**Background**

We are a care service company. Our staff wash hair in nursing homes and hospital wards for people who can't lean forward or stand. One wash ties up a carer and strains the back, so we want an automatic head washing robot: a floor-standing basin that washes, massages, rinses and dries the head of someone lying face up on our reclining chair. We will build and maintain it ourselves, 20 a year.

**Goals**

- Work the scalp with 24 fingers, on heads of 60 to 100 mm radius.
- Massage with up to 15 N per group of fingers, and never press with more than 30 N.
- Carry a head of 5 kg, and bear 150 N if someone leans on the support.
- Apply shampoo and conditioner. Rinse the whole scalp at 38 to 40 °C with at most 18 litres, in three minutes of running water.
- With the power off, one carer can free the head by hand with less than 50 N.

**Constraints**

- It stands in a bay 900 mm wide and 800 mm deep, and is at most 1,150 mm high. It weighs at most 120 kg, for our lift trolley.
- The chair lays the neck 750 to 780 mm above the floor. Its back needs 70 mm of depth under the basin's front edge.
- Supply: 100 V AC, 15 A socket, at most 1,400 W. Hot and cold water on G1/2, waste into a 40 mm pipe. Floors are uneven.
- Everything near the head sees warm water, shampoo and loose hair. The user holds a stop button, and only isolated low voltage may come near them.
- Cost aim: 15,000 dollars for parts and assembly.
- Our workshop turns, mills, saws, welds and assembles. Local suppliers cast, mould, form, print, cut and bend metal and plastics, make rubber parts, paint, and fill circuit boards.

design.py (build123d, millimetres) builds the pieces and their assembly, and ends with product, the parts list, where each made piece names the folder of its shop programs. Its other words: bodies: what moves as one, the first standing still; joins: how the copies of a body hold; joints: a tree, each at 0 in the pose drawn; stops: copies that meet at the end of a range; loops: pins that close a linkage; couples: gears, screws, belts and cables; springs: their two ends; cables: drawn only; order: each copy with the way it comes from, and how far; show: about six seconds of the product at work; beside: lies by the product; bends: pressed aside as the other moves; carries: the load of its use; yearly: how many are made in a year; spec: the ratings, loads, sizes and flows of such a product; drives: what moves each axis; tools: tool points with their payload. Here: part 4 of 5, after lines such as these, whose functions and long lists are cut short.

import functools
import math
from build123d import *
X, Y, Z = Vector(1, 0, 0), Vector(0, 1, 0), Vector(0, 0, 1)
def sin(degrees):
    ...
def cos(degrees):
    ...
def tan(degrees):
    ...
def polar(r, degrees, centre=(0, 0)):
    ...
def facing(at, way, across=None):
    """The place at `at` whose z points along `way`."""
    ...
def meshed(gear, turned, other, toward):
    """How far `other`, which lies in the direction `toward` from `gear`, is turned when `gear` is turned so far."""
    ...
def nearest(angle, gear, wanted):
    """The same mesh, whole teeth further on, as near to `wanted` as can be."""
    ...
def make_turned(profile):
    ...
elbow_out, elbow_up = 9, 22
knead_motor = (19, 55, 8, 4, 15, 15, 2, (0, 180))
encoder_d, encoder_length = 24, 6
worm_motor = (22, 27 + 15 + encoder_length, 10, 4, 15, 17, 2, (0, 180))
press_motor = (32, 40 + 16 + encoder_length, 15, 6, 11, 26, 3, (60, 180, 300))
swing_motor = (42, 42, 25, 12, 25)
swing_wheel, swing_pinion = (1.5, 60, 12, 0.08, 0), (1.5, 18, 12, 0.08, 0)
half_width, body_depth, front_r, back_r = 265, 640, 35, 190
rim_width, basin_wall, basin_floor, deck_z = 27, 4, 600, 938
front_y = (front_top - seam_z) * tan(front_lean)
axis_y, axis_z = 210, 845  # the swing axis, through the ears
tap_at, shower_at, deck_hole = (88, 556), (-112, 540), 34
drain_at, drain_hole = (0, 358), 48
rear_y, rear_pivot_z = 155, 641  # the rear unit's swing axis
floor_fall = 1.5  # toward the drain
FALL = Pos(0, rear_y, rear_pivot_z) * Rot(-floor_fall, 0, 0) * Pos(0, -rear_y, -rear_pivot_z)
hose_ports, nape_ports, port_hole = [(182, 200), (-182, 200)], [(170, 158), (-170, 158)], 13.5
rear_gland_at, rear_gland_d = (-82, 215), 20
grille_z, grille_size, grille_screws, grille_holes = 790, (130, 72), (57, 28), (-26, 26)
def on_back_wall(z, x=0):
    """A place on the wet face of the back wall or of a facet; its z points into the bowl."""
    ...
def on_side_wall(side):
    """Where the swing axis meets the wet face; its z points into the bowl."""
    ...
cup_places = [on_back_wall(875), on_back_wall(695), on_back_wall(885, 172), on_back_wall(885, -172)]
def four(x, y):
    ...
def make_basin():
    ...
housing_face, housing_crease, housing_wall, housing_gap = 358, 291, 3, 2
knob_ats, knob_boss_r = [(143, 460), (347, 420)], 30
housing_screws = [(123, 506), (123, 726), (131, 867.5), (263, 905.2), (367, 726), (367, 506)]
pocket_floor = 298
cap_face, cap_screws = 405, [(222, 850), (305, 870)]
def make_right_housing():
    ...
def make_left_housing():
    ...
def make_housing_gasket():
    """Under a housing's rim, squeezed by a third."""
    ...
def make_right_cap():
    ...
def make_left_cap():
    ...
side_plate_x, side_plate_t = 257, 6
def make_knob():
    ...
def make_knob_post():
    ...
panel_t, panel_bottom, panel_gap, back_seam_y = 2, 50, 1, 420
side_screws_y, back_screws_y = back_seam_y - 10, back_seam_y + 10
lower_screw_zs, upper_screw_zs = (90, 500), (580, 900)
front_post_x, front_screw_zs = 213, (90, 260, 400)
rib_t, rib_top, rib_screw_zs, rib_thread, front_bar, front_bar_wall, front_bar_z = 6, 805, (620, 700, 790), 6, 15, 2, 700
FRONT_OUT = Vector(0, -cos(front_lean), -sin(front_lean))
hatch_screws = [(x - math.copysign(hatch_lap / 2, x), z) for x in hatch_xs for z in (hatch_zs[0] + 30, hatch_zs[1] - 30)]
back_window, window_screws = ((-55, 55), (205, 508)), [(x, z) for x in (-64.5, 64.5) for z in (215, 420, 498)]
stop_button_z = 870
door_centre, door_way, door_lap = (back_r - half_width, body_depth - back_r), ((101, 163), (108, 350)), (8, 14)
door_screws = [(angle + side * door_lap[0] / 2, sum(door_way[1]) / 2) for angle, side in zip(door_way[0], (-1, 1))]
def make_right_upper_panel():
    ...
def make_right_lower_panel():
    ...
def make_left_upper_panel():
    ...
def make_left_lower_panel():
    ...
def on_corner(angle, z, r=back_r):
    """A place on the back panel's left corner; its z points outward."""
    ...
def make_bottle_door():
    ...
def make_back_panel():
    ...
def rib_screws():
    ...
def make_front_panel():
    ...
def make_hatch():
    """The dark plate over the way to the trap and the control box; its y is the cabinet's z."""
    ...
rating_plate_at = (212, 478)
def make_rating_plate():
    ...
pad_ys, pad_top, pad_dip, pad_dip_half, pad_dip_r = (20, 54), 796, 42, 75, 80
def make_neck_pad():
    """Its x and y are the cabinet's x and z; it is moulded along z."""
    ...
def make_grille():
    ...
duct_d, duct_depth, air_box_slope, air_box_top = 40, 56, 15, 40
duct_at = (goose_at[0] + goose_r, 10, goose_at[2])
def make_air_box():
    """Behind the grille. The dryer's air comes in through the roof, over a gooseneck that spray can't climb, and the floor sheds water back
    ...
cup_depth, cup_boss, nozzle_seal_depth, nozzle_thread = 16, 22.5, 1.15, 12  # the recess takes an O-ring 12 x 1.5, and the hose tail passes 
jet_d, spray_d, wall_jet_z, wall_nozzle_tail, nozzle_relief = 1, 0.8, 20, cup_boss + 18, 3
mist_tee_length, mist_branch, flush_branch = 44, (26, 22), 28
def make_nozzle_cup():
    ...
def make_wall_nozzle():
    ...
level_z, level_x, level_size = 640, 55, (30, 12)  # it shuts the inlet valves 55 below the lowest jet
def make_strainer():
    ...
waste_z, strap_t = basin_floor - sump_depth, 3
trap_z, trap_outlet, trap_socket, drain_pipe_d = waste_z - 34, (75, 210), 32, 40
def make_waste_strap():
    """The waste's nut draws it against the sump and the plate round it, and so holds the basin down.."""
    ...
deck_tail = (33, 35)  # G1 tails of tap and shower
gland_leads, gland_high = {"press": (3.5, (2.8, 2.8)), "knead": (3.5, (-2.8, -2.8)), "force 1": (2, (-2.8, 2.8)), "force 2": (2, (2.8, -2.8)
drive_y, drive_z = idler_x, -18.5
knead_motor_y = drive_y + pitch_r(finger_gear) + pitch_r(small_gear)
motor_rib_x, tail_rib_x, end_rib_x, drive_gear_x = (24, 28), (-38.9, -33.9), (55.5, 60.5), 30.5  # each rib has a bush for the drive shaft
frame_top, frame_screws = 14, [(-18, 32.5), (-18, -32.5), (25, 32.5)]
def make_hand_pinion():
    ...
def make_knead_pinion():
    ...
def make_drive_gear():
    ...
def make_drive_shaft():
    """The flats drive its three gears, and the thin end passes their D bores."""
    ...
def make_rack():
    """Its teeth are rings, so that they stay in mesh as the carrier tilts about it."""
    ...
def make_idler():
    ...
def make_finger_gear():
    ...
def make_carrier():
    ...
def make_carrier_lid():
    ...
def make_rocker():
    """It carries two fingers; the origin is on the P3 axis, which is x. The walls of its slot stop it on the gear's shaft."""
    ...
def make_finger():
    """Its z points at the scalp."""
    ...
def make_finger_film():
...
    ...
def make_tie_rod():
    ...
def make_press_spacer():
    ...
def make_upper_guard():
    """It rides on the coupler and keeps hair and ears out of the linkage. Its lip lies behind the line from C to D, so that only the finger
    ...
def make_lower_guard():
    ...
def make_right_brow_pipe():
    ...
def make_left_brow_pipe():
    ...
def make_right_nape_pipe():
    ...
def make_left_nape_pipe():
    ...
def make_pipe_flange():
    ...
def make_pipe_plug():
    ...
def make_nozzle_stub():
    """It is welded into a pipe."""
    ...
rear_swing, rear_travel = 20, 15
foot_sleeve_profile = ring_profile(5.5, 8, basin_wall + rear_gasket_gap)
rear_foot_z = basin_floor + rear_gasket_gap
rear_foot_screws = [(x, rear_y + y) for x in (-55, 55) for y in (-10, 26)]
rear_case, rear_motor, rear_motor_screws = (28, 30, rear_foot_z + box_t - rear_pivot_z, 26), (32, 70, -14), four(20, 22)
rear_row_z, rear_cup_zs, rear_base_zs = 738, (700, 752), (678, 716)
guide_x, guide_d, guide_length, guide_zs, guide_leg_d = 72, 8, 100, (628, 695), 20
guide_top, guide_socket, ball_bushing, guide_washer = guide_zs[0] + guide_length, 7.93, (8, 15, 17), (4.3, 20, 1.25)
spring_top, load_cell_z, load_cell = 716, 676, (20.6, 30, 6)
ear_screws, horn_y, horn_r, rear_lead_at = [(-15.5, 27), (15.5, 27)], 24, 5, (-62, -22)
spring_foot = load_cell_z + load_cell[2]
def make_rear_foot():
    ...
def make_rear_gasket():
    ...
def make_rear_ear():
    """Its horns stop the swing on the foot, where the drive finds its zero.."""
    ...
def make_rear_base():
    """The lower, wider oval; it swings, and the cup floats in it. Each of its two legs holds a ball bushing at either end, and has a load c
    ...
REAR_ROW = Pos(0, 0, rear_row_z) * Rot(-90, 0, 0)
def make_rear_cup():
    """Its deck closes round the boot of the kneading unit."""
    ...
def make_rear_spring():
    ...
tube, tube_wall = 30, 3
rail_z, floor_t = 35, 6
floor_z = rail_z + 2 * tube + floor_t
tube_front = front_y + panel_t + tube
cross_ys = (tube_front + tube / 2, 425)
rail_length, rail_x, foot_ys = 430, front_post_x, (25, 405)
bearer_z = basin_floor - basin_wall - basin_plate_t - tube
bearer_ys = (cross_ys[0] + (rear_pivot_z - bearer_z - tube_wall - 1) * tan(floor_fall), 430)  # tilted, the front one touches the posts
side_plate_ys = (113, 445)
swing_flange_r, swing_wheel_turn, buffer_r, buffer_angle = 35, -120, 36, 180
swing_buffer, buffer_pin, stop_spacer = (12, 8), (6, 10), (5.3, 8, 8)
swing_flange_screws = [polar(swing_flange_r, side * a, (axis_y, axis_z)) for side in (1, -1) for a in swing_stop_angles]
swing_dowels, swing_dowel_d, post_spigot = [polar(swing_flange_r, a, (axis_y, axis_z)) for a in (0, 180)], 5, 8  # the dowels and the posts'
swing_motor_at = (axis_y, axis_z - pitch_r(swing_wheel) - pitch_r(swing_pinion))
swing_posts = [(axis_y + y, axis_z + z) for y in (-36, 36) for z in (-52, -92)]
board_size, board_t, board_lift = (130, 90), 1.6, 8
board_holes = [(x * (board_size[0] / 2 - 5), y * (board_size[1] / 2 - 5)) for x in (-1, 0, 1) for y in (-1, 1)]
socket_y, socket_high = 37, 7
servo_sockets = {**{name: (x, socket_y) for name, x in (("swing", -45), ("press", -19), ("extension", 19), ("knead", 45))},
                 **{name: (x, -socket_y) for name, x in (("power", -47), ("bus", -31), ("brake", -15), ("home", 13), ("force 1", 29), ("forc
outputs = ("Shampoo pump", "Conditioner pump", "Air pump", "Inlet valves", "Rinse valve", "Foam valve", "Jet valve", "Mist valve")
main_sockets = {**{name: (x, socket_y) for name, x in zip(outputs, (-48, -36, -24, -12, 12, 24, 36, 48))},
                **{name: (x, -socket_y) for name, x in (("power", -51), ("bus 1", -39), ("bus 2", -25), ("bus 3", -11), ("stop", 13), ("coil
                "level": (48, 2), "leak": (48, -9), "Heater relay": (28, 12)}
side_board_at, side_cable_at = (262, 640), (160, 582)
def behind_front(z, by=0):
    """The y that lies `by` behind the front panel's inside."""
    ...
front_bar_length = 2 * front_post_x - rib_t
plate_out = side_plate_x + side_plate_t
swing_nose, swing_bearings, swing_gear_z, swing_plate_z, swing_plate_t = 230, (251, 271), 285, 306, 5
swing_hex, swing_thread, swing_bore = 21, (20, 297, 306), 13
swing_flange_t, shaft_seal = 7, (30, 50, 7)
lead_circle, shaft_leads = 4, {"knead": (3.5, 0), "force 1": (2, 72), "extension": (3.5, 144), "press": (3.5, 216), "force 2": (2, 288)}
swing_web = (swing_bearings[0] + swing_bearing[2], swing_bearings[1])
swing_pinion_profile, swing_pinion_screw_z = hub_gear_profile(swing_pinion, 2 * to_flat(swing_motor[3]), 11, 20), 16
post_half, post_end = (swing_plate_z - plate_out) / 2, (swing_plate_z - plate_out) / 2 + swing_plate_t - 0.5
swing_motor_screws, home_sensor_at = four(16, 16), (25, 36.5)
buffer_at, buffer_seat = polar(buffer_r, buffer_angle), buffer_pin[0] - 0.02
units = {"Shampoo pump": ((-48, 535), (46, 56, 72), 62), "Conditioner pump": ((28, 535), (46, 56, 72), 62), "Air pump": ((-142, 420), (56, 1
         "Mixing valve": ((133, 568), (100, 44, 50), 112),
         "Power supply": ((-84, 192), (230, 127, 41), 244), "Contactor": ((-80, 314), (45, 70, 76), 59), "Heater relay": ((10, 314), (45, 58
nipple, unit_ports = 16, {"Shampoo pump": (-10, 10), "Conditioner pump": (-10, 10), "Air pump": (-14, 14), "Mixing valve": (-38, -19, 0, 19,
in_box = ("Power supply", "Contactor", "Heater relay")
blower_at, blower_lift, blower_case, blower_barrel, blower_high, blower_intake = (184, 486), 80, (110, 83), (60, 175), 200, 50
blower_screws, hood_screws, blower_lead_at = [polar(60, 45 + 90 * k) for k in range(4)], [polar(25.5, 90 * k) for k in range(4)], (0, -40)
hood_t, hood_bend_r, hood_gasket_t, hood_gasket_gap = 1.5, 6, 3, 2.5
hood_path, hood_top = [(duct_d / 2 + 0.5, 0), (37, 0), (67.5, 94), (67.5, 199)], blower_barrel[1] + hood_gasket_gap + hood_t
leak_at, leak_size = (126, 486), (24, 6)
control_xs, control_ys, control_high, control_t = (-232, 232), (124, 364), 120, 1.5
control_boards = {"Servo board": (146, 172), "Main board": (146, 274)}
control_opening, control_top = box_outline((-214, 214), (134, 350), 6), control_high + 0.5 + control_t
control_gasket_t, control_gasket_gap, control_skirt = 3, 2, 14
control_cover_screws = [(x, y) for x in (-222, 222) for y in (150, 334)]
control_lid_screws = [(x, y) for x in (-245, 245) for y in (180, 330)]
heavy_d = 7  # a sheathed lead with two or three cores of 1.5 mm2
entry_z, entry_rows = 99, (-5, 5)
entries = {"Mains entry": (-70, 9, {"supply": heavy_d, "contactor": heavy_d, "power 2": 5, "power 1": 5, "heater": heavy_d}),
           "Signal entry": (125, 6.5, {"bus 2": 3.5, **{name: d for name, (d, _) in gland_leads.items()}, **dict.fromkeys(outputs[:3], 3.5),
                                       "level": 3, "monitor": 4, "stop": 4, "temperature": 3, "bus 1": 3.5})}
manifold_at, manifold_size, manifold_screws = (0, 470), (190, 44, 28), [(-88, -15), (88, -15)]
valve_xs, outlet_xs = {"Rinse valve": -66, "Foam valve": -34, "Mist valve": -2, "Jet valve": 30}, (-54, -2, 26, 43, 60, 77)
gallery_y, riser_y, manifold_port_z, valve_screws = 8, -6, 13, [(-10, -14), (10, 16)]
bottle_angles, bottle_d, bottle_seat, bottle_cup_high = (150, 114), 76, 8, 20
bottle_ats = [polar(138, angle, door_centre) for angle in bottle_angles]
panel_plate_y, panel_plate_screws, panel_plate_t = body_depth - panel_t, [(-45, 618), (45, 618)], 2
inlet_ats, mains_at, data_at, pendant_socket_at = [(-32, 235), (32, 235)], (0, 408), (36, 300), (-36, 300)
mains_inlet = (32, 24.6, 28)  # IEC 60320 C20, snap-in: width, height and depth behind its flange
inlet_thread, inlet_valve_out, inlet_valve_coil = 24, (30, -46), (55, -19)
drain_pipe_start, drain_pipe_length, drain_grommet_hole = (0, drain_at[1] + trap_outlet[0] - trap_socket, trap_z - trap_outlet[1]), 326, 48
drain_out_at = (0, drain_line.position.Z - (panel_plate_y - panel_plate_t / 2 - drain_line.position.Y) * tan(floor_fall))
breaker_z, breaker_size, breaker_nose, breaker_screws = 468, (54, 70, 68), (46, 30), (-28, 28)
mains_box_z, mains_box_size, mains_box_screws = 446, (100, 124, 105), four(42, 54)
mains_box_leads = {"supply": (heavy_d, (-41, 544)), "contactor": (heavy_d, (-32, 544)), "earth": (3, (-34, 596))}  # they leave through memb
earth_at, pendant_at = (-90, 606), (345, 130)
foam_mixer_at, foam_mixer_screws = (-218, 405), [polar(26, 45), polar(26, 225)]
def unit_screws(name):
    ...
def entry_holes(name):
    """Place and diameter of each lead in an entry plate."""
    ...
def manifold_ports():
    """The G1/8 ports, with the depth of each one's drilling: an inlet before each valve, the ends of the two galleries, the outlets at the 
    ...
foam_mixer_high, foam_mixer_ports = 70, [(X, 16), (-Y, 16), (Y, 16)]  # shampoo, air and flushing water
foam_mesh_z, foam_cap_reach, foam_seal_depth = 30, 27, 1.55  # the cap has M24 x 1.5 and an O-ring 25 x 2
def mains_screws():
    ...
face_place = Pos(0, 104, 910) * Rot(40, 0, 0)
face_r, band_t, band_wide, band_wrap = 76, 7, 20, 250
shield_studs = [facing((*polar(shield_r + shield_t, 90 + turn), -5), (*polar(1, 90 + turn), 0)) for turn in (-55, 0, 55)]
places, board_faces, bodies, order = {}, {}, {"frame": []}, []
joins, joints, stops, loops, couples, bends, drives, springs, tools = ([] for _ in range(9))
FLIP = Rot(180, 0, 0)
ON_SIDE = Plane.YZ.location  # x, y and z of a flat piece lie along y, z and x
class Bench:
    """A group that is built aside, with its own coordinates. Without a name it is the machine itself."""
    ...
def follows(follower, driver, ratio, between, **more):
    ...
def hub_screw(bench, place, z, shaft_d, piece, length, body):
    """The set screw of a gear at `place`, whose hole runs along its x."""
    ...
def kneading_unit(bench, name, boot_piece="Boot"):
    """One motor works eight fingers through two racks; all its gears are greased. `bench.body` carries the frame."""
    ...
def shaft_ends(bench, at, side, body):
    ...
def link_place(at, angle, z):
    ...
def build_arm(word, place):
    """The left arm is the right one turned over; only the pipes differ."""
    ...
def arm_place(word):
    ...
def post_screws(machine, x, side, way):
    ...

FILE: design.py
def build_swing_drive(machine, word, side):
    swing, rotor = f"{word} swing", f"{word} swing motor"
    # Flat pieces stand with their x and y along the cabinet's y and z; round ones on the left are turned over.
    flat = lambda x0, x1, at=(0, 0): Pos(min(side * x0, side * x1), *at) * ON_SIDE
    outward = lambda at, turn=0, x=0: Pos(side * x, *at) * ON_SIDE * Rot(0, 0, turn) * (FLIP if side < 0 else Location())
    spot = lambda x, at: (side * x, *at)
    axis, turn = (axis_y, axis_z), 90 - swing_poses[word]
    group = machine.aside(f"{word} bearing unit")
    housing = group.put("Bearing housing", outward(axis))
    rings = [group.unit(("Bearing outer ring", "Bearing inner ring"), [outward(axis, 0, swing_bearings[0])] * 2, ("frame", swing), -side * X)]
    group.put("Shaft seal", outward(axis, 0, swing_nose), -side * X, 20, join=(housing, "press"))
    shaft = group.put("Swing shaft", outward(axis, turn), -side * X, 110, swing)
    group.put("Bearing spacer", outward(axis, 0, swing_web[0]), side * X, 50, swing)
    rings.append(group.unit(("Bearing outer ring", "Bearing inner ring"), [outward(axis, 0, swing_bearings[1])] * 2, ("frame", swing), side * X, 50))
    joins.extend(join for outer, inner in rings for join in ([outer, housing, "press"], [inner, shaft, "press"]))
    group.screws("Housing dowel", [spot(plate_out + swing_flange_t, at) for at in swing_dowels], -side * X, travel=20, join=(housing, "press"))
    machine.take(group, side * X, 80)
    machine.screws("Stop spacer", [spot(plate_out + swing_flange_t, at) for at in swing_flange_screws[:2]], side * X)
    stop_screws = machine.screws("Cap screw M5x20", [spot(plate_out + swing_flange_t + stop_spacer[2], at) for at in swing_flange_screws[:2]], side * X)
    machine.screws("Cap screw M5x12", [spot(plate_out + swing_flange_t, at) for at in swing_flange_screws[2:]], side * X)
    machine.put("Lead seal", arm_place(word) * Pos(base_x, 0, 0) * ON_SIDE, -side * X, 15, swing, (shaft, "press"))
    # The end of the wheel's groove passes the home sensor with the arm 12 degrees below level.
    group, wheel_place = machine.aside(f"{word} swing wheel", body=swing), outward(axis, turn + swing_wheel_turn, swing_gear_z)
    wheel = group.put("Swing wheel", wheel_place)
    buffer = group.put("Swing buffer", wheel_place * Pos(*buffer_at, 0), -side * X, 20, join=(wheel, "press"))
    machine.take(group, side * X, 40)
    machine.put("Lock nut", outward(axis, 0, swing_thread[1]), side * X, 15, swing)
    machine.put("Cable bush", outward(axis, 0, swing_thread[2]), side * X, 15, swing, (shaft, "press"))
    pinion_turn = nearest(meshed(swing_wheel, turn, swing_pinion, 270), swing_pinion, 0)
    group = machine.aside(f"{word} swing motor unit")
    face = swing_plate_z + swing_plate_t
    group.put("Swing motor plate", flat(swing_plate_z, face, swing_motor_at))
    inward = lambda turn: facing(spot(face, swing_motor_at), -side * X, -side * Y) * Rot(0, 0, turn)
    motor = group.unit(("Swing motor", "Swing motor shaft"), (inward(0), facing(spot(face, swing_motor_at), -side * X, (0, cos(pinion_turn), sin(pinion_turn)))), ("frame", rotor), side * X)
    group.screws("Cap screw M4x12", [spot(swing_plate_z, (swing_motor_at[0] + y, swing_motor_at[1] + z)) for y, z in swing_motor_screws], -side * X)
    pinion_place = outward(swing_motor_at, pinion_turn, swing_gear_z)
    pinion = group.put("Swing pinion", pinion_place, -side * X, 30, rotor)
    hub_screw(group, pinion_place, swing_pinion_screw_z, swing_motor[3], "Set screw M5x5", 5, rotor)
    sensor_at = (swing_motor_at[0] + home_sensor_at[0], swing_motor_at[1] + home_sensor_at[1])
    group.put("Home sensor", outward(sensor_at, 0, swing_gear_z + swing_wheel[2] + 1), side * X)
    group.put("Sensor nut", outward(sensor_at, 0, face), side * X)
    machine.take(group, side * X)
    post_screws(machine, face, side, side)
    fit_board(machine.at(facing(spot(plate_out, side_board_at), side * X, side * Y)), "Servo board")
    machine.put("Cable grommet", facing(spot(plate_out, side_cable_at), side * X), side * X, 15)
    machine.joint(swing, "frame", (side * box_xs[1], *axis), X, [swing_poses[word] - limit for limit in reversed(swing_limits)])
    stops.extend({"joint": swing, "at": swing_poses[word] - limit, "between": [buffer, screw]} for limit, screw in zip(swing_limits, stop_screws))
    machine.joint(rotor, "frame", spot(face, swing_motor_at), X)
    follows(rotor, swing, -swing_wheel[1] / swing_pinion[1], (pinion, wheel))
    drives.append({"joint": swing, "by": motor, "rated": 15, "peak": 17, "speed": 90, "brake": True})  # 115 mN m x 60 x 0.7 x 60 / 18 x 0.95


def fit_board(bench, piece, way=Z):
    board_faces.setdefault(piece, []).append(bench.place * Pos(0, 0, board_lift + board_t))
    bench.put("Board standoff", [Pos(*at, 0) for at in board_holes], way, 15)
    bench.put(piece, Pos(0, 0, board_lift), way, 20)
    bench.put("Button screw M3x6", [Pos(*at, board_lift + board_t) for at in board_holes], way, 25)


def build_rear_unit(machine):
    swing, floating = "rear swing", "rear suspension"
    rear, floor = machine.aside("rear pedestal", Pos(0, rear_y, 0)), machine.at(FALL)
    pivot = Pos(0, 0, rear_pivot_z)
    sloping = rear.at(pivot * Rot(-floor_fall, 0, 0) * pivot.inverse())
    foot = sloping.put("Rear foot", Pos(0, 0, rear_foot_z))
    motor = rear.unit(("Rear motor", "Rear motor shaft"), (pivot * Rot(-floor_fall, 0, 0), pivot * ON_SIDE), ("frame", swing), Z)
    sloping.screws("Sunk screw M4", [(*at, rear_foot_z) for at in rear_motor_screws], -Z)
    for side in (1, -1):
        ear = rear.put("Rear ear", Pos(link_in if side > 0 else -link_in - link_t, 0, rear_pivot_z) * ON_SIDE, side * X, 20, swing)
        shaft_ends(rear.at(pivot * ON_SIDE), (0, 0), side, swing)
    floor.screws("Foot sleeve", [(*at, basin_floor - basin_wall) for at in rear_foot_screws], Z)
    floor.put("Rear gasket", Pos(0, rear_y, basin_floor), Z, 300)
    floor.take(rear, Z, 320)
    floor.screws("Sealing washer", [(*at, rear_foot_z + box_t) for at in rear_foot_screws], Z)
    floor.screws("Cap screw M5x20", [(*at, rear_foot_z + box_t + 1) for at in rear_foot_screws], Z)

    top = machine.aside("rear head rest", Pos(0, rear_y, 0), floating)
    cup = top.put("Rear cup", Location())
    guides = lambda z: [(side * guide_x, 0, z) for side in (1, -1)]
    top.screws("Guide rod", guides(guide_top - guide_length / 2), -Z, join=(cup, "press"))
    for at, side in zip(guides(guide_top), (1, -1)):
        top.put("Washer M4", Pos(at), [Z * 10, X * -side * 10, Z * 30])
    top.screws("Button screw M4x8", guides(guide_top + 1), Z)
    row = top.aside("rear fingers", REAR_ROW)
    frame = kneading_unit(row, "rear", "Rear boot")
    top.take(row, Z, 70)
    top.screws("Cover screw", [(x, y, rear_row_z - frame_top - 2.5) for x, y in frame_screws], -Z, travel=35)
    coils = top.put("Rear spring", [Pos(at) for at in guides(spring_foot)], -Z, 100)
    group = top.aside("rear base", body=swing)
    base = group.put("Rear base", Location())
    for z, way in zip(guide_zs, (-1, 1)):
        group.screws("Guide bush", guides(z - way * ball_bushing[2]), way * Z, join=(base, "press"))
    group.put("Load cell", [Pos(at) for at in guides(load_cell_z)], Z, 50, join=(base, "glue"))
    top.take(group, -Z, 100)
    washers = top.screws("Guide washer", guides(guide_zs[0]), -Z)
    top.screws("Guide screw", guides(guide_zs[0] - guide_washer[2]), -Z)
    machine.take(top, Z, 260)
    for side in (1, -1):
        for piece, lug in (("Plain washer M4", 8), ("Cap screw M4x14", 8.8)):
            machine.screws(piece, [(side * (link_in + link_t + lug), rear_y + y, rear_pivot_z + z) for y, z in ear_screws], side * X, swing, 70)
    rear.joint(swing, "frame", (0, 0, rear_pivot_z), X, (-rear_swing, rear_swing))
    rear.joint(floating, swing, (guide_x, 0, load_cell_z), Z, (-rear_travel, 0), "slide")
    stops.extend([{"joint": floating, "at": -rear_travel, "between": [cup, base]}, {"joint": floating, "at": 0, "between": [washers[0], base]}, {"joint": swing, "at": rear_swing, "between": [ear, foot]}])
    springs.extend({"copy": coil, "from": [swing, rear.point(side * guide_x, 0, spring_foot)], "to": [floating, rear.point(side * guide_x, 0, spring_top)]} for coil, side in zip(coils, (1, -1)))
    drives.append({"joint": swing, "by": motor, "rated": 8, "peak": 11.8, "speed": 35, "brake": False})  # 25 mN m x 1000 x 0.32; the worm locks itself
    tools.append({"on": frame, "at": rear.point(0, 0, rear_row_z + 29), "payload_kg": 5})


def build_frame(machine):
    """TIG welded in a jig."""
    lying = lambda y, z: facing((-side_plate_x, y, z + tube / 2), X, Y)
    rails = machine.put("Rail", [facing((side * rail_x, tube_front, rail_z + tube / 2), Y, X) for side in (1, -1)])
    low = machine.put("Cross tube", [lying(y, rail_z + tube) for y in cross_ys], Z)
    joins.extend([a, b, "weld"] for a in rails for b in low)
    for rail, side in zip(rails, (1, -1)):
        machine.put("Foot pad", [Pos(side * rail_x, tube_front + y, rail_z - 12) for y in foot_ys], -Z, join=(rail, "weld"))
    plates = [machine.put("Side plate", Pos(side_plate_x if side > 0 else -plate_out, 0, 0) * ON_SIDE, side * X) for side in (1, -1)]
    high = machine.put("Cross tube", [FALL * lying(y, bearer_z) for y in bearer_ys], Z, 420)
    joins.extend([a, b, "weld"] for a in plates for b in low + high)
    posts = machine.put("Front post", [Pos(side * front_post_x, tube_front - tube / 2, rail_z) * Rot(0, 0, 180) for side in (1, -1)], -Y)
    joins.extend([a, b, "weld"] for a in posts for b in (low[0], high[0]))
    plate = machine.put("Floor plate", Pos(0, 0, floor_z - floor_t), [Z * 10, Y * 600])
    joins.extend([plate, b, "weld"] for b in low)
    plate = machine.put("Basin plate", FALL * Pos(0, 0, bearer_z + tube), Z, 400)
    joins.extend([plate, b, "weld"] for b in high)
    ribs = [machine.put("Front rib", Pos(side * front_post_x - rib_t / 2, 0, 0) * ON_SIDE, Z, join=(post, "weld")) for post, side in zip(posts, (1, -1))]
    bar = machine.put("Front bar", facing((-front_bar_length / 2, behind_front(front_bar_z, front_bar / 2), front_bar_z), X, FRONT_OUT), FRONT_OUT)
    joins.extend([bar, rib, "weld"] for rib in ribs)
    for rail, post, side in zip(rails, posts, (1, -1)):
        machine.put("Tube plug", facing((side * rail_x, tube_front + rail_length, rail_z + tube / 2), Y, X), Y, join=(rail, "press"))
        machine.put("Tube plug", facing((side * front_post_x, tube_front - tube / 2, rail_z), -Z, X), -Z, 20, join=(post, "press"))
    for side in (1, -1):
        machine.screws("Knob post", [(side * plate_out, *at) for at in knob_ats], side * X)
        machine.screws("Cap screw M6x16", [(side * side_plate_x, *at) for at in knob_ats], -side * X)
        machine.screws("Swing post", [(side * (plate_out + post_half), *at) for at in swing_posts], side * X)
        post_screws(machine, side_plate_x, side, -side)
    machine.put("Levelling foot", [Pos(side * rail_x, tube_front + y, 0) for side in (1, -1) for y in foot_ys], -Z, 55)


def fit_equipment(machine):
    floor = machine.at(Pos(0, 0, floor_z))
    from_behind = [Z * 230, Y * 600]
    over_wall = [Z * 130, Y * 600]
    group = floor.aside("control box")
    group.put("Control box", Location())
    for name, (x, _, _) in entries.items():
        group.put(name, facing((x, control_ys[1], entry_z), -Y, X), Y, 10)
    floor.take(group, [Z * 10, Y * 600])
    inside = floor.at(Pos(0, 0, control_t))
    for name in in_box:
        inside.put(name, Pos(*units[name][0], 0), over_wall)
        inside.put("Cap screw M4x10", [Pos(*at, 3) for at in unit_screws(name)], over_wall)
    for piece, at in control_boards.items():
        fit_board(inside.at(Pos(*at, 0)), piece, over_wall)
    group = floor.aside("control lid")
    lid = group.put("Control lid", Location())
    group.screws("Clinch nut", [(*at, control_top - control_t) for at in control_cover_screws], -Z, join=(lid, "press"))
    group.put("Control gasket", Pos(0, 0, control_top + (control_gasket_gap - control_gasket_t) / 2), Z, 10, join=(lid, "glue"))
    floor.take(group, over_wall)
    floor.screws("Button screw M4x8", [(*at, control_t) for at in control_lid_screws], Z)
    hood = control_top + control_gasket_gap
    floor.put("Control cover", Pos(0, 0, hood), Z)
    floor.screws("Cover washer", [(*at, hood + control_t) for at in control_cover_screws], Z)
    floor.screws("Cap screw M4x10", [(*at, hood + control_t + 1) for at in control_cover_screws], Z)
    for name in units:
        if name not in in_box:
            floor.put(name, Pos(*units[name][0], 0), from_behind)
            floor.screws("Button screw M4x8", [(*at, 3) for at in unit_screws(name)], Z)
    floor.put("Leak probe", Pos(*leak_at, 0), Z)
    floor.screws("Cap screw M4x10", [(*leak_at, leak_size[1])], Z)
    floor.at(Pos(*blower_at, 0)).put("Blower post", [Pos(*at, 0) for at in blower_screws], from_behind)
    blower = floor.at(Pos(*blower_at, blower_lift))
    blower.put("Blower", Location(), from_behind)
    blower.put("Button screw M4x8", [Pos(*at, 3) for at in blower_screws], from_behind)
    blower.put("Hood gasket", Pos(0, 0, blower_barrel[1] + (hood_gasket_gap - hood_gasket_t) / 2), Z)
    blower.put("Blower hood", Pos(0, 0, hood_top) * FLIP, [Z * 200, Y * 30, Z * 30, Y * 570])
    blower.screws("Cover washer", [(*at, hood_top) for at in hood_screws], Z)
    blower.screws("Cap screw M4x12", [(*at, hood_top + 1) for at in hood_screws], Z)
    floor.put("Bottle cup", [Pos(*at, 0) for at in bottle_ats], from_behind)
    floor.screws("Button screw M4x8", [(*at, 3) for at in bottle_ats], Z, travel=75)
    group = floor.aside("valve block", Pos(*manifold_at, 0))
    group.put("Manifold", Location())
    for x in valve_xs.values():
        group.put("Solenoid valve", Pos(x, 0, manifold_size[2]), Z)
    group.screws("Cap screw M3x10", [(x + dx, y, manifold_size[2] + 6) for x in valve_xs.values() for dx, y in valve_screws], Z, travel=55)
    for at, way, _ in manifold_ports():
        group.put("Hose elbow", facing(at, -way, Z), -way, 15)
    floor.take(group, from_behind)
    floor.screws("Cap screw M4x35", [(manifold_at[0] + x, manifold_at[1] + y, manifold_size[2]) for x, y in manifold_screws], Z, travel=90)
    mixer = floor.aside("foam unit", Pos(*foam_mixer_at, 0) * Rot(0, 0, 90))
    mixer.put("Foam mixer", Location())
    mixer.put("Foam mesh", Pos(0, 0, foam_mesh_z), Z, 45)
    mixer.put("Foam seal", Pos(0, 0, foam_mixer_high - foam_seal_depth / 2), Z, 10)
    mixer.put("Foam cap", Pos(0, 0, foam_mixer_high), Z, 35)
    mixer.screws("Hose tail", [(0, 0, foam_mixer_high + 8)], Z)
    for piece, (way, z) in zip(("Hose elbow", "Hose elbow", "Check elbow"), foam_mixer_ports):
        mixer.put(piece, facing(way * 20 + Z * z, way, Z), way, 15)
    floor.take(mixer, from_behind)
    floor.at(Pos(*foam_mixer_at, 0) * Rot(0, 0, 90)).screws("Button screw M4x8", [(*at, 3) for at in foam_mixer_screws], Z, travel=160)
    floor.put("Earth lug", Pos(*earth_at, 0), Z)
    floor.screws("Earth screw", [(*earth_at, 1)], Z)
    group, outside = machine.aside("connectors"), lambda at: (at[0], panel_plate_y, at[1])
    plate = group.put("Connector plate", Location())
    group.screws("Clinch nut", [(x, panel_plate_y - panel_plate_t, z) for x, z in window_screws], -Y, join=(plate, "press"))
    group.put("Breaker", facing((0, panel_plate_y - panel_plate_t, breaker_z), Y, X), -Y)
    group.screws("Button screw M4x8", [outside(at) for at in mains_screws()[:2]], Y)
    group.put("Mains inlet", facing(outside(mains_at), Y, X), Y, 30, join=(plate, "snap"))
    group.put("Mains box", facing((0, panel_plate_y - panel_plate_t, mains_box_z), -Y, X), -Y, 80)
    group.screws("Button screw M4x8", [outside(at) for at in mains_screws()[2:]], Y)
    group.screws("Water inlet", [outside(at) for at in inlet_ats], Y)
    group.screws("Drain grommet", [outside(drain_out_at)], Y, travel=10)
    group.screws("Data socket", [outside(data_at)], Y)
    group.screws("Pendant socket", [outside(pendant_socket_at)], Y)
    for piece, ats in (("Inlet nut", inlet_ats), ("Socket nut", [data_at, pendant_socket_at])):
        group.screws(piece, [(x, panel_plate_y - panel_plate_t, z) for x, z in ats], -Y, travel=30)
    group.put("Inlet valve", [facing((x, panel_plate_y - inlet_thread, z), Y, Z) for x, z in inlet_ats], -Y, 15)
    machine.take(group, Y, 110)
    machine.screws("Button screw M4x8", [(*at, floor_z + panel_plate_t) for at in panel_plate_screws], Z, travel=15)


def fit_basin(machine):
    plate_top = basin_floor - basin_wall
    bowl = machine.aside("basin")
    basin = bowl.put("Basin", Location())
    for k, place in enumerate(cup_places):
        group = bowl.aside(f"wall jet {k + 1}", place)
        cup = group.put("Nozzle cup", Location())
        group.put("Nozzle seal", Pos(0, 0, -cup_depth - nozzle_seal_depth / 2), Z)
        group.put("Wall nozzle", Pos(0, 0, -cup_depth), Z, 60)
        bowl.at(place).take(group, Z, 65)
        joins.append([cup, basin, "glue"])  # solvent cement, on bare ABS
    bowl.at(cup_places[0]).put("Mist tee", Pos(0, 0, -cup_depth - cup_boss - 1), -Z, 25, join=("Wall nozzle-1", "press"))
    bowl.at(on_back_wall(level_z)).screws("Level sensor", [(level_x, 0, -basin_wall)], -Z, join=(basin, "glue"))
    wall = bowl.at(on_back_wall(grille_z))
    wall.put("Air box", Pos(0, 0, -basin_wall), -Z, 10, join=(basin, "glue"))  # bedded in silicone
    wall.put("Grille", Location(), Z)
    wall.screws("Grille screw", [(*at, 4) for at in four(*grille_screws)], Z)
    for side in (1, -1):
        bowl.put("Wall grommet", on_side_wall(side), -side * X, 15)
    bowl.put("Tap", Pos(*tap_at, deck_z), Z, 100)
    holder = bowl.put("Shower holder", Pos(*shower_at, deck_z), Z, 100)
    bowl.screws("Deck nut", [(*at, deck_z - basin_wall) for at in (tap_at, shower_at)], -Z, travel=35)
    bowl.put("Hand shower", Pos(*shower_at, deck_z), Z, 50, join=(holder, "rests"))
    floor = bowl.at(FALL)
    floor.screws("Hose bulkhead", [(*at, basin_floor) for at in hose_ports], Z, travel=45)
    for at in nape_ports:
        floor.put("Nape spout", Pos(*at, basin_floor) * Rot(0, 0, -25 if at[0] > 0 else 205), Z, 45)
    floor.screws("Bulkhead nut", [(*at, plate_top) for at in hose_ports + nape_ports], -Z, travel=40)
    floor.put("Cable gland", Pos(*rear_gland_at, basin_floor), Z, 25)
    floor.screws("Gland nut", [(*rear_gland_at, plate_top)], -Z)
    machine.take(bowl, Z, 450)
    floor = machine.at(FALL)
    waste = floor.put("Waste", Pos(*drain_at, waste_z), Z, 60)
    floor.put("Waste strap", Pos(*drain_at, waste_z - basin_wall - strap_t), -Z, 50)
    floor.screws("Waste nut", [(*drain_at, waste_z - basin_wall - strap_t)], -Z, travel=50)
    trap = floor.put("Trap", Pos(*drain_at, trap_z), -Z, 20)
    floor.put("Drain pipe", facing(drain_pipe_start, Y), Y, 330, join=(trap, "press"))
    floor.put("Strainer", Pos(*drain_at, waste_z + 2), Z, join=(waste, "rests"))
    return basin

def fit_covers(machine, basin):
    """Each metal panel is bare under its screws, which earth it to the frame."""
    group = machine.aside("front")
    panel = group.put("Front panel", Location())
    group.screws("Clinch nut", [(x, front_y + panel_t, z) for x, z in hatch_screws], Y, join=(panel, "press"))
    group.put("Rating plate", facing((rating_plate_at[0], front_y, rating_plate_at[1]), -Y, X), -Y, join=(panel, "glue"))
    machine.take(group, [(Y + Z) * -12, Y * -120])
    machine.screws("Button screw M3x6", [(side * front_post_x, front_y, z) for side in (1, -1) for z in front_screw_zs], -Y)
    machine.screws("Button screw M3x6", rib_screws(), FRONT_OUT)
    machine.put("Hatch", facing((0, front_y, 0), -Y, X), -Y)
    machine.screws("Button screw M4x6", [(x, front_y - panel_t, z) for x, z in hatch_screws], -Y)
    group = machine.aside("back")
    panel = group.put("Back panel", Location())
    for at in door_screws:
        group.at(on_corner(*at, back_r - panel_t)).screws("Clinch nut", [(0, 0, 0)], -Z, join=(panel, "press"))
    group.screws("Stop button", [(0, body_depth, stop_button_z)], Y, travel=50)
    group.screws("Button nut", [(0, body_depth - panel_t, stop_button_z)], -Y, travel=50)
    machine.take(group, Y, 320)
    machine.screws("Button screw M4x6", [(x, body_depth, z) for x, z in window_screws], Y)
    for k, (at, angle) in enumerate(zip(bottle_ats, bottle_angles), 1):
        machine.put("Bottle", Pos(*at, floor_z + bottle_seat), [Z * (bottle_cup_high - bottle_seat + 2), Vector(polar(110, angle))], join=(f"Bottle cup-{k}", "rests"))
    machine.put("Bottle door", Location(), Vector(polar(1, sum(door_way[0]) / 2)))
    for at in door_screws:
        machine.at(on_corner(*at, back_r + panel_t)).screws("Thumb screw", [(0, 0, 0)], Z)
    machine.screws("Pendant plug", [(pendant_socket_at[0], panel_plate_y, pendant_socket_at[1])], Y)
    for word, side in (("Right", 1), ("Left", -1)):
        out, spots = side * X, lambda x, ats: [(side * x, *at) for at in ats]
        machine.put(f"{word} lower panel", Location(), out, 120)
        machine.put(f"{word} upper panel", Location(), out, 140)
        seams = [(y, z) for y in (side_screws_y, back_screws_y) for z in lower_screw_zs + upper_screw_zs]
        machine.screws("Button screw M4x6", spots(half_width, [*seams, (side_plate_ys[0] + 12, lower_screw_zs[0])]), out)
        machine.screws("Standoff", spots(half_width, housing_screws), out)
        group = machine.aside(f"{word.lower()} housing")
        housing = group.put(f"{word} housing", Location())
        group.put("Housing gasket", Pos(side * (half_width + 0.75 * housing_gap) - 0.75 * housing_gap, 0, 0) * ON_SIDE, -out, 10, join=(housing, "glue"))
        group.put(f"{word} cap", Location(), out)
        group.screws("Cover screw", spots(housing_face - housing_wall, cap_screws), -out)
        machine.take(group, out, 120)
        machine.screws("Cap screw M4x10", spots(pocket_floor, housing_screws), out, travel=100)
        machine.screws("Knob", spots(housing_face, knob_ats), out)
    machine.put("Neck pad", facing((0, pad_ys[1], 0), -Y, X), Z, 120, join=(basin, "glue"))
    machine.put("Stop pendant", Pos(*pendant_at, 0), X, 120)


def lay_head(machine):
    group = machine.aside("practice head", face_place, "head")
    head = group.put("Dummy head", Location())
    band = group.put("Shield band", Pos(0, 0, -band_wide), Z, 100, join=(head, "clamp"))  # the bent shield springs it on; its strap is left out
    shield = group.put("Face shield", Location(), Y, 60, join=(band, "glue"))
    for place in shield_studs:
        group.put("Shield stud", place, Plane(place).z_dir, 10, join=(shield, "snap"))
    machine.take(group, Z, 300)
    machine.joint("head", "frame", tuple(face_place.position), Z, (0, 300), "slide", loose=True)


def build():
    machine = Bench(steps=order)
    build_frame(machine)
    fit_equipment(machine)
    basin = fit_basin(machine)
    for word, side in (("right", 1), ("left", -1)):
        build_swing_drive(machine, word, side)
    build_rear_unit(machine)
    for word, side in (("left", -1), ("right", 1)):
        arm = build_arm(word, arm_place(word))
        machine.take(arm, [-side * X * 20, Z * 400])
        machine.put("Set screw M6x12", arm.place * facing((base_mid, (arm_hex - 0.05) / 2 + 12, 0), Y), [Vector(arm.way(Y * 150)), Z * 300], body=arm.body)
    fit_covers(machine, basin)
    lay_head(machine)


build()


def copies(piece, shape):
    return [place * shape for place in places[piece]]


# ---------------------------------------------------------------- cables and hoses
# Supply rails
#   100 V AC, 15 A: inlet > earth leakage breaker > power supply (6 A), and > contactor > heater relay > blower (9 A). The earth wire has its own screw in the frame.
#   24 V, 21 A: power supply > main board (fuse 7 A), and > contactor > the drivers and brakes of three servo boards (fuse 7 A each).
#     All mains leads, and the lead from the power supply to the contactor, have cores of 1.5 mm2; the boards' leads 0.75 mm2.
#   24 V for the servo boards' logic: main board (fuse 1 A) > the fourth core of each bus lead. It doesn't pass the contactor, so positions and forces stay known through any stop.
#   5 V, 1 A and 3.3 V, 0.3 A: a converter and a regulator on each board, for the controller, the encoders and the bridges.
# Drivers and inputs
#   Right and left servo board, with current limits and encoder inputs: H-bridges for the swing motor (2.5 A, limit 2.9), by its own lead, and the knead motor (0.5 A, at most 0.7; the test with long hair has yet to set the limit at which it turns back);
#     three-phase bridges for the press motor (0.7 A, 1.03) and the worm motor (0.55 A, 0.74). These three leads pass the hollow shaft. A low-side switch lifts the swing brake (0.3 A);
#     the home sensor has a 24 V input, and each force sensor a bridge amplifier and a lead through the shaft. The hand's three leads part at a plug on the arm's box.
#   Rear servo board, in the control box: rear motor (0.7 A, 1.03), knead motor and both load cells, all through the gland. Its other sockets stay empty.
#   Each board's lamp is for service, with the cover off.
#   Main board, ten low-side switches: shampoo and conditioner pump (0.25 A each), air pump (0.9 A), both inlet valves (0.4 A), rinse, foam, jet and mist valve (0.2 A each),
#     heater relay, contactor's coil (0.15 A). It reads the water's temperature, the basin's level and the leak probe,
#     and is master of the CAN bus to the servo boards and of the RS-485 line to the monitor's socket, which has a TVS array at its plug.
#     Leads that would do harm if swapped have unlike JST plugs: bus XH 4, stop loop XH 5, heater relay PH 2, contactor's coil PH 3, monitor PH 4, and on the servo boards force sensors PH 5.
#   The stop button and the pendant lie in series. Their first contacts feed the heater relay and the contactor's coil, which cuts the drives and the heater; their second the gates of pumps and valves.
#     On too great a force the hands first back off. The main board drops the coil if they don't, and on a leak, a silent servo board or any stop; it closes it again only after a reset at the monitor.
#     Without power a carer draws each hand back from the head, since neither press nor extension locks itself, and pushes the arms down against their slipping brakes.
# Leads are threaded with bare contacts, which then go into their plugs. Each hose has an ear clamp at both ends, and the pumps have their own
# check valves; the boards' plugs and the clamps are left undrawn
cables = []
BLACK, GREY, WHITE, HOSE = "black rubber", "grey plastic", "white plastic", "#c9ccd0 plastic"


def lead(d, finish, *corners):
    """A cable or hose round corners, each a point of the frame or (body, point), with bends of up to six diameters' radius."""
    carriers, spots = zip(*((c[0], Vector(c[1])) if isinstance(tuple(c)[0], str) else ("frame", Vector(c)) for c in corners))
    legs = [b - a for a, b in zip(spots, spots[1:])]
    ways = [leg.normalized() for leg in legs]
    halves = [0, *(tan(a.get_angle(b) / 2) for a, b in zip(ways, ways[1:])), 0]
    room = [0.96 * leg.length / max(a + b, 0.01) for leg, a, b in zip(legs, halves, halves[1:])]
    through = [(carriers[0], spots[0], ways[0])]
    for k in range(1, len(spots) - 1):
        reach = halves[k] * min(6 * d, room[k - 1], room[k])
        through += [(carriers[k], spots[k] - ways[k - 1] * reach, ways[k - 1]), (carriers[k], spots[k] + ways[k] * reach, ways[k])][:1 + (reach > 0.1)]
    through.append((carriers[-1], spots[-1], ways[-1]))
    cables.append({"d": d, "finish": finish, "through": [[body, [round(v, 2) for v in at], [round(v, 4) for v in way]] for body, at, way in through]})


def on(place, *at):
    return (place * Pos(*at)).position


def plug(face, at, rise):
    """From a socket of a board straight up."""
    return [on(face, *at, socket_high), on(face, *at, rise)]


def top_of(name, x=0, y=0):
    (x0, y0), (_, _, high), _ = units[name]
    return Vector(x0 + x, y0 + y, floor_z + control_t * (name in in_box) + high)


def port(name, k):
    return top_of(name, unit_ports[name][k], units[name][1][1] * 0.33 * (name == "Air pump")) + Z * nipple


def at_height(spot, z):
    return Vector(spot.X, spot.Y, z)


def arch(start, end, z):
    return [start, at_height(start, z), at_height(end, z), end]


def drip_loop(name, top):
    """From inside the control box through an entry plate, down, and up again to the height `top`."""
    plate = next(plate for plate in entries if name in entries[plate][2])
    dx, dz, d = entry_holes(plate)[name]
    x, y, z, low = entries[plate][0] + dx, control_ys[1], floor_z + entry_z + dz, floor_z + 45
    turn = max(24, 4 * d)
    return [*(Vector(x, y + out, z) for out in (-26, -5, 4, turn)), Vector(x, y + turn, low), Vector(x, y + turn + 6.5 * d, low), Vector(x, y + turn + 6.5 * d, top)]


def from_box(face, socket, name, top):
    """From a socket of a board in the control box to the top of the lead's drip loop."""
    start, way = on(face, *socket, socket_high), drip_loop(name, top)
    return [start, at_height(start, way[0].Z - 40), way[0] - Y * 3, *way[1:]]


def wire_cabinet():
    main, rear = board_faces["Main board"][0], board_faces["Servo board"][0]
    under_lid, signal = floor_z + control_high - 10, lambda name, top: from_box(main, main_sockets[name], name, top)
    breaker = Vector(0, panel_plate_y - panel_plate_t - breaker_size[2], breaker_z)
    inlet = Vector(mains_at[0], panel_plate_y - mains_inlet[2], mains_at[1])
    lead(heavy_d, BLACK, inlet, inlet - Y * 26, at_height(inlet - Y * 26, breaker_z - breaker_size[1] / 2))
    x, y = mains_box_leads["earth"][1]
    lead(3, "#7fb030 plastic", inlet - X * 8, (inlet.X - 8, y, inlet.Z), (x, y, inlet.Z), (x, y, 365), (*earth_at, 335), (*earth_at, floor_z + 3))
    for k, name in enumerate(("supply", "contactor")):
        d, (x, y) = mains_box_leads[name]
        start, way = breaker + Vector(8 * k - 20, 0, 22 - 18 * k), drip_loop(name, 356 - 8 * k)
        ending = [at_height(way[0], top_of("Contactor").Z)] if k else [at_height(top_of("Power supply", -87, 40), way[0].Z), top_of("Power supply", -87, 40)]
        lead(d, BLACK, start, (start.X, y, start.Z), (start.X, y, 440), (x, y, 405), (x, y, way[-1].Z), *reversed(way), *ending)
    lead(heavy_d, BLACK, *arch(top_of("Contactor", 14, -12), top_of("Heater relay", -12, -12), under_lid - 6))
    lead(heavy_d, "red plastic", *arch(top_of("Power supply", 18, 20), top_of("Contactor", 0, -25), under_lid))
    lead(5, "red plastic", *arch(top_of("Power supply", 105, 45), plug(main, main_sockets["power"], 20)[0], under_lid - 30))
    lead(5, "red plastic", *arch(top_of("Contactor", 14, -25), plug(rear, servo_sockets["power"], 20)[0], under_lid))
    lead(3, GREY, *arch(top_of("Contactor", 16, 2), plug(main, main_sockets["coil"], 20)[0], under_lid))
    lead(3, GREY, *arch(top_of("Heater relay", 14, -5), plug(main, main_sockets["Heater relay"], 20)[0], under_lid - 65))
    lead(3.5, GREY, *arch(plug(main, main_sockets["bus 3"], 20)[0], plug(rear, servo_sockets["bus"], 20)[0], under_lid - 65))
    blower, relay, way = on(places["Blower"][0], *blower_lead_at, 0), top_of("Heater relay", -10, 12), drip_loop("heater", 0)
    low = floor_z + 30
    lead(heavy_d, BLACK, relay, at_height(relay, way[0].Z - 35), way[0] - Y * 8, *way[1:4], at_height(way[3], low), (way[3].X + 35, 425, low), (120, 425, low), at_height(blower, low), blower)
    probe, way = Vector(leak_at[0], leak_at[1] - leak_size[0] / 2, floor_z + leak_size[1] / 2), signal("leak", 0)
    lead(3, GREY, *way[:-3], at_height(way[-4], probe.Z), probe - Y * 30, probe)
    valves = {name: Vector(manifold_at[0] + x, manifold_at[1], floor_z + manifold_size[2] + 52) for name, x in valve_xs.items()}
    coils = [on(place, inlet_valve_coil[0] - 12, side * 15, inlet_valve_coil[1]) for place in places["Inlet valve"] for side in (-1, 1)]
    for k, name in enumerate(outputs[:3]):
        end, way = top_of(name, 0, -19) - Z * (4 if name == "Air pump" else 0), signal(name, 262 + 6 * k)
        between_hoses = ([(10, 450)], [(10, 450), (12, 518)], [(10, 385)])[k]
        lead(3.5, BLACK, *way, *((x, y, way[-1].Z) for x, y in between_hoses), at_height(end, way[-1].Z), end)
    for k, name in enumerate(outputs[4:]):
        way = signal(name, 215 + 5 * k)
        lead(3, BLACK, *way, (90, 458 + 5 * k, way[-1].Z), at_height(valves[name], way[-1].Z), valves[name])
    coils.sort(key=lambda at: at.X)
    way = signal("Inlet valves", coils[3].Z)
    lead(3, BLACK, *way, (114, 500, coils[3].Z), (114, coils[3].Y, coils[3].Z), coils[3])
    lead(3, BLACK, coils[2], coils[1])
    sensor, button, level = top_of("Mixing valve", 28.5), Vector(0, body_depth - 42, stop_button_z), on_back_wall(level_z) * Pos(level_x, 0, -basin_wall - level_size[1])
    lead(3, GREY, *signal("temperature", 330), (128, 480, 330), at_height(sensor, 330), sensor)
    lead(3, GREY, *signal("level", 500), (level_x - 10, 510, 520), on(level, -10, 0, -35), on(level, 0, 0, -20), level.position)
    data, pendant = (Vector(x, panel_plate_y - 16, z) for x, z in (data_at, pendant_socket_at))
    lead(4, GREY, *signal("monitor", 345), (118, 480, 345), (70, 600, 345), (data.X, 600, data.Z + 20), data - Y * 22, data)
    lead(4, GREY, *signal("stop", 360), (122, 480, 360), (62, 600, 390), (62, 600, button.Z), button + Vector(30, 12, 0), button + Vector(10, 12, 0))
    lead(4, GREY, button + Vector(-10, 12, 0), button + Vector(-30, 12, 0), (-62, 610, button.Z), (-62, 610, 345), (pendant.X, 600, pendant.Z + 20), pendant - Y * 22, pendant)
    x, y = pendant_at
    lead(6, BLACK, pendant + Y * 56, pendant + Y * 85, at_height(pendant + Y * 85, 3), (x + 45, pendant.Y + 85, 3), (x + 45, 260, 3), (x - 15, 260, 3), (x - 15, 640, 3), (x - 65, 640, 3), (x - 65, 240, 3), (x, 235, 14), (x, y + 65, 14))


def wire_arm(word, side, index):
    face, main, place = board_faces["Servo board"][index + 1], board_faces["Main board"][0], arm_place(word)
    hand_place = place * link_place(joint_d, hand_angle, 0)
    spot = lambda x, y, z: Vector(side * x, y, z)
    swinging, pressing, wrist = (lambda *at, body=body, where=where: (f"{word} {body}", on(where, *at)) for body, where in (("swing", place), ("press", place), ("P1", hand_place)))
    feed = drip_loop(f"power {index + 1}", 460 - 10 * index)
    starts = {"power": [at_height(feed[0], top_of("Contactor").Z), *feed, feed[-1] - Y * 140], "bus": from_box(main, main_sockets[f"bus {index + 1}"], f"bus {index + 1}", 440 + 30 * index)}
    starts["bus"].append(starts["bus"][-1] - Y * 140)
    for name, d, finish, dy in (("power", 5, "red plastic", -3.5), ("bus", 3.5, GREY, 3.5)):
        y, z = side_cable_at[0] + dy, side_cable_at[1]
        lead(d, finish, *starts[name], spot(225, y, starts[name][-1].Z + 40), spot(225, y, z), spot(302, y, z), *reversed(plug(face, servo_sockets[name], 29)))
    middle, low = swing_plate_z + swing_plate_t + 21, swing_motor_at[1] - 176
    lead(5, BLACK, *plug(face, servo_sockets["swing"], 28), spot(301, 262, 640), spot(middle, 262, low - 30), spot(middle, axis_y, low - 30), spot(middle, axis_y, low))
    lead(3, BLACK, *plug(face, servo_sockets["brake"], 24), spot(middle - 10, 240, low - 40), spot(middle - 10, axis_y, low - 40), spot(middle - 10, axis_y, low))
    y, z = (a + b for a, b in zip(swing_motor_at, home_sensor_at))
    lead(3, GREY, *plug(face, servo_sockets["home"], 24), spot(345, 255, 700), spot(345, y, z), spot(swing_gear_z + swing_wheel[2] + 31, y, z))
    hole_x, seal_y, hole_z = hand_lead_at
    tail = motor_rib_x[0] - knead_motor[1]
    for k, (name, (d, angle)) in enumerate(shaft_leads.items()):
        y, z = polar(lead_circle, angle)
        mouth = on(place, 330, 0.8 * y, 0.8 * z)
        way = [*plug(face, servo_sockets[name], 22), spot(330, 270 + 6 * k, 740), spot(330, 270 + 6 * k, mouth.Z), mouth, on(place, swing_thread[2] - 12, 0.8 * y, 0.8 * z), swinging(box_xs[1] + 8, y, z)]
        if name == "press":
            way += [swinging(195, y, z), swinging(192, y, -27), swinging(*polar(press_motor[0] / 2 - 1, -25, press_motor_at), press_plate_z - press_motor[1] + encoder_length + 6)]
        elif name == "extension":
            way += [swinging(base_x - 1.5, y, z), swinging(192, y, z), swinging(190, worm_y, 20), swinging(217, worm_y, 20), swinging(217, worm_y, worm_z + worm_motor[0] / 2 - 1)]
        else:
            dx, dz = hand_leads[name]
            way += [swinging(193, y, z), swinging(193, socket_way[0] + dx, socket_z + dz), swinging(base_mid, socket_way[0] + dx, socket_z + dz)]
            lead(d, WHITE, *way)
            # From the plug the leads bow out beside the links, in a loop that is long enough for the hand's furthest reach.
            way = [swinging(base_mid + dx, box_ys[1] + 40, socket_z + dz), swinging(base_mid + dx, 110 - dz, socket_z + dz), swinging(212 + dx, 125 - dz, 95 + dz), swinging(205 + dx, 175 + dz, 95 + dz), pressing(190 + dx, 200 - dx + dz, 15 - dx + dz),
                   wrist(hole_x + dx, 85, hole_z + dz), wrist(hole_x + dx, seal_y - 4.8, hole_z + dz)]
            if name == "knead":
                way += [wrist(hole_x + dx, knead_motor_y - 4, hole_z), wrist(tail, knead_motor_y - 4, drive_z)]
            else:
                end = math.copysign(sensor_lead_z, dz)
                past = [(-36, 20, -29), (-26, 13, -27), (-10, 13, -27), (-6, 24, -30)] if dz < 0 else [(-36, 22, 10), (-10, 22, 24)]
                way += [wrist(hole_x + dx, 18, hole_z + dz), *(wrist(*at) for at in past), wrist(0, 24, end), wrist(0, sensor_d / 2, end)]
        lead(d, WHITE, *way)
    # The hose lies in a loop behind the arm, and is long enough for the top of its swing.
    lead(10, HOSE, *(on(FALL, *hose_ports[index], basin_floor + rise) for rise in (24, 70)), spot(175, 290, 640), spot(195, 385, 640), spot(205, 385, 720), swinging(base_mid - 6, 150, feed_z), swinging(base_mid, 110, feed_z), swinging(base_mid, box_ys[1] + 20, feed_z))


def wire_rear_unit():
    face, hole = board_faces["Servo board"][0], Vector(rear_lead_at[0], rear_y + rear_lead_at[1], rear_base_zs[0])
    tail, z = (0, rear_y + rear_case[1] + rear_motor[1], rear_pivot_z + rear_motor[2]), rear_row_z - knead_motor_y
    cell = lambda side: [("rear swing", (side * guide_x, rear_y + y, load_cell_z + z)) for y, z in ((36, -8), (24, 2), (load_cell[1] / 2, 2))]
    ends = {"press": [(-60, 282, 640), on(FALL * Pos(*tail), 0, 27, 0), on(FALL, *tail)], "force 1": [(-95, 235, 665), (-guide_x, 212, 668), *cell(-1)], "force 2": [(-45, 215, 655), (guide_x, 212, 668), *cell(1)],
            "knead": [(-104, 175, 628), (-96, 128, 626), ("rear swing", hole - Z * 34), ("rear suspension", at_height(hole, z)), ("rear suspension", (motor_rib_x[0] - knead_motor[1], rear_y + drive_z, z))]}
    for k, (name, (d, (dx, dy))) in enumerate(gland_leads.items()):
        gland, top = FALL * Pos(rear_gland_at[0] + dx, rear_gland_at[1] + dy, basin_floor), 485 + 5 * k
        lead(d, WHITE, *from_box(face, servo_sockets[name], name, top), (60, 250, top), on(gland, 0, 0, top - basin_floor), on(gland, 0, 0, gland_high), on(gland, 0, 0, gland_high + 22), *ends[name])


def lay_hoses():
    rinse, foam, mist_air, jet_water, left, right_nape, right, mist, left_nape, *walls, mist_flush, foam_flush, shampoo, air, mixer = (on(place, elbow_up, 0, elbow_out) for place in places["Hose elbow"] + places["Check elbow"])
    for k, place in enumerate(places["Inlet valve"]):
        lead(10, "stainless steel", *arch(on(place, inlet_valve_out[0], 0, inlet_valve_out[1]), port("Mixing valve", 1 - k), 310 - 12 * k))
    for k, (end, z) in enumerate(((jet_water, 235), (rinse, 250)), 2):
        start = port("Mixing valve", k)
        lead(10, HOSE, start, at_height(start, z), (92, 495, z), *[(30, 455, z)] * (k - 2), at_height(end, z), end)
    lead(10, HOSE, *arch(port("Air pump", 1), air, 250))
    lead(10, HOSE, *arch(port("Air pump", 0), mist_air, 305))
    way = arch(on(places["Hose tail"][0], 0, 0, 20), foam, 285)
    lead(10, HOSE, *way[:2], (-58, 390, way[1].Z), *way[2:])
    lead(6, HOSE, *arch(port("Shampoo pump", 1), shampoo, 215))
    lead(10, HOSE, *arch(foam_flush, mixer, 500))
    for at, name in zip(bottle_ats, outputs):
        start, end = Vector(*at, floor_z + 14), port(name, 0)
        lead(5, HOSE, start, at_height(start, 340), (at[0] + 45, at[1] - 15, 340), (end.X - 45, end.Y + 15 * (end.X > 0), 265), at_height(end, 265), end)
    tap, holder = (Vector(*at, deck_z - deck_tail[1]) for at in (tap_at, shower_at))
    lead(10, HOSE, port("Mixing valve", 4), at_height(port("Mixing valve", 4), 420), (tap.X + 25, tap.Y + 25, 620), (tap.X + 25, tap.Y + 25, 800), tap + Vector(8, 0, -50), tap + X * 8)
    # The shower's hose hangs in a loop along the back panel, behind all other hoses and leads, and pulls out by 0.6 m.
    loop_y, loop_z = body_depth - 18, 530
    lead(10, BLACK, tap - X * 8, tap + Vector(-8, 0, -45), (tap.X - 8, loop_y, 770), (tap.X - 8, loop_y, loop_z), (holder.X, loop_y, loop_z), (holder.X, loop_y, 750), at_height(holder, 850), at_height(holder, deck_z + 10))
    for start, (x, y), aside, z in ((left, hose_ports[1], -104, 405), (right, hose_ports[0], -74, 385), (right_nape, nape_ports[0], 104, 425), (left_nape, nape_ports[1], 32, 420)):
        below = lambda down: on(FALL, x, y, basin_floor - down)
        lead(10, HOSE, start, at_height(start, 250), (aside, start.Y, 320), (aside, start.Y, z), (aside, y + 80, z), below(basin_floor - z), below(35))
    for start, place in zip(walls, (cup_places[3], cup_places[1], cup_places[2])):
        behind = on(place, 0, 0, -cup_depth - wall_nozzle_tail - 36)
        lead(10, HOSE, start, at_height(start, 530), at_height(behind, 630), behind, on(place, 0, 0, -cup_depth - wall_nozzle_tail))
    tee, feed = places["Mist tee"][0], port("Conditioner pump", 1)
    behind = on(tee, 0, 0, -mist_tee_length - 33)
    lead(10, HOSE, mist, at_height(mist, 240), (-36, mist.Y, 310), (-36, mist.Y, 520), (-25, 604, 640), (-25, 604, 790), behind, on(tee, 0, 0, -mist_tee_length))
    beside = lambda x: on(tee, x, 0, -mist_branch[0])
    lead(4, HOSE, feed, at_height(feed, 300), (56, 522, 360), (56, 522, 520), (42, 575, 640), (42, 575, 780), beside(mist_branch[1] + 20), beside(mist_branch[1]))
    lead(10, HOSE, mist_flush, at_height(mist_flush, 460), (-45, 470, 520), (-70, 560, 660), beside(-flush_branch - 42), beside(-flush_branch))
    outlet, spigot = on(places["Blower"][0], 0, 0, blower_high), on_back_wall(grille_z) * Pos(0, 0, -basin_wall) * Pos(*duct_at)
    lead(duct_d, "aluminium", outlet, at_height(outlet, 500), on(spigot, 0, -150, 0), spigot.position)


wire_cabinet()
wire_arm("right", 1, 0)
wire_arm("left", -1, 1)
wire_rear_unit()
lay_hoses()

if __name__ == "__main__":
    assembly = Compound(children=[
        *copies("Basin", make_basin()),  # Basin
        *copies("Right housing", make_right_housing()),  # Right housing
        *copies("Left housing", make_left_housing()),  # Left housing
        *copies("Right cap", make_right_cap()),  # Right cap
        *copies("Left cap", make_left_cap()),  # Left cap
        *copies("Housing gasket", make_housing_gasket()),  # Housing gasket
        *copies("Knob", make_knob()),  # Knob
        *copies("Knob post", make_knob_post()),  # Knob post
        *copies("Right upper panel", make_right_upper_panel()),  # Right upper panel
        *copies("Left upper panel", make_left_upper_panel()),  # Left upper panel
        *copies("Right lower panel", make_right_lower_panel()),  # Right lower panel
        *copies("Left lower panel", make_left_lower_panel()),  # Left lower panel
        *copies("Back panel", make_back_panel()),  # Back panel
        *copies("Bottle door", make_bottle_door()),  # Bottle door
        *copies("Front panel", make_front_panel()),  # Front panel
        *copies("Hatch", make_hatch()),  # Hatch
        *copies("Rating plate", make_rating_plate()),  # Rating plate
        *copies("Neck pad", make_neck_pad()),  # Neck pad
        *copies("Grille", make_grille()),  # Grille
        *copies("Air box", make_air_box()),  # Air box
        *copies("Nozzle cup", make_nozzle_cup()),  # Nozzle cup
        *copies("Wall nozzle", make_wall_nozzle()),  # Wall nozzle
        *copies("Strainer", make_strainer()),  # Strainer
        *copies("Waste strap", make_waste_strap()),  # Waste strap
        *copies("Hand frame", make_hand_frame()),  # Hand frame
        *copies("Hand cover", make_hand_cover()),  # Hand cover
        *copies("Carrier", make_carrier()),  # Carrier
        *copies("Carrier lid", make_carrier_lid()),  # Carrier lid
        *copies("Rack", make_rack()),  # Rack
        *copies("Idler", make_idler()),  # Idler
        *copies("Finger gear", make_finger_gear()),  # Finger gear
        *copies("Drive shaft", make_drive_shaft()),  # Drive shaft
        *copies("Drive gear", make_drive_gear()),  # Drive gear
        *copies("Hand pinion", make_hand_pinion()),  # Hand pinion
        *copies("Knead pinion", make_knead_pinion()),  # Knead pinion
        *copies("Rocker", make_rocker()),  # Rocker
        *copies("Finger", make_finger()),  # Finger
        *copies("Finger film", make_finger_film()),  # Finger film
        *copies("Boot", make_boot()),  # Boot
        *copies("Rear boot", make_rear_boot()),  # Rear boot
        *copies("Hand gasket", make_hand_gasket()),  # Hand gasket
        *copies("Arm base", make_arm_base()),  # Arm base
        *copies("Gear side plate", make_gear_side_plate()),  # Gear side plate
        *copies("Plain side plate", make_plain_side_plate()),  # Plain side plate
        *copies("Inner box cover", make_inner_box_cover()),  # Inner box cover
        *copies("Outer box cover", make_outer_box_cover()),  # Outer box cover
        *copies("Box sleeve", make_box_sleeve()),  # Box sleeve
        *copies("Press motor plate", make_press_motor_plate()),  # Press motor plate
        *copies("Press spacer", make_press_spacer()),  # Press spacer
        *copies("Worm motor plate", make_worm_motor_plate()),  # Worm motor plate
        *copies("Worm bush plate", make_worm_bush_plate()),  # Worm bush plate
        *copies("Worm", make_worm()),  # Worm
        *copies("Worm wheel", make_worm_wheel()),  # Worm wheel
        *copies("Press wheel", make_press_wheel()),  # Press wheel
        *copies("Press pinion", make_press_pinion()),  # Press pinion
        *copies("Crank shaft", make_crank_shaft()),  # Crank shaft
        *copies("Press link", make_press_link()),  # Press link
        *copies("Elbow link", make_elbow_link()),  # Elbow link
        *copies("Coupler", make_coupler()),  # Coupler
        *copies("Crank", make_crank()),  # Crank
        *copies("Hand pin", make_hand_pin()),  # Hand pin
        *copies("Crank pin", make_crank_pin()),  # Crank pin
        *copies("Tie rod", make_tie_rod()),  # Tie rod
        *copies("Upper guard", make_upper_guard()),  # Upper guard
        *copies("Lower guard", make_lower_guard()),  # Lower guard
        *copies("Right brow pipe", make_right_brow_pipe()),  # Right brow pipe
        *copies("Left brow pipe", make_left_brow_pipe()),  # Left brow pipe
        *copies("Right nape pipe", make_right_nape_pipe()),  # Right nape pipe
        *copies("Left nape pipe", make_left_nape_pipe()),  # Left nape pipe
        *copies("Nozzle stub", make_nozzle_stub()),  # Nozzle stub
        *copies("Foot sleeve", make_turned(foot_sleeve_profile)),  # Foot sleeve
        *copies("Pipe plug", make_pipe_plug()),  # Pipe plug
        *copies("Pipe flange", make_pipe_flange()),  # Pipe flange
        *copies("Rear foot", make_rear_foot()),  # Rear foot
        *copies("Rear gasket", make_rear_gasket()),  # Rear gasket
        *copies("Rear ear", make_rear_ear()),  # Rear ear
        *copies("Rear base", make_rear_base()),  # Rear base

        *copies("Rear cup", make_rear_cup()),  # Rear cup
        *copies("Rear spring", make_rear_spring()),  # Rear spring
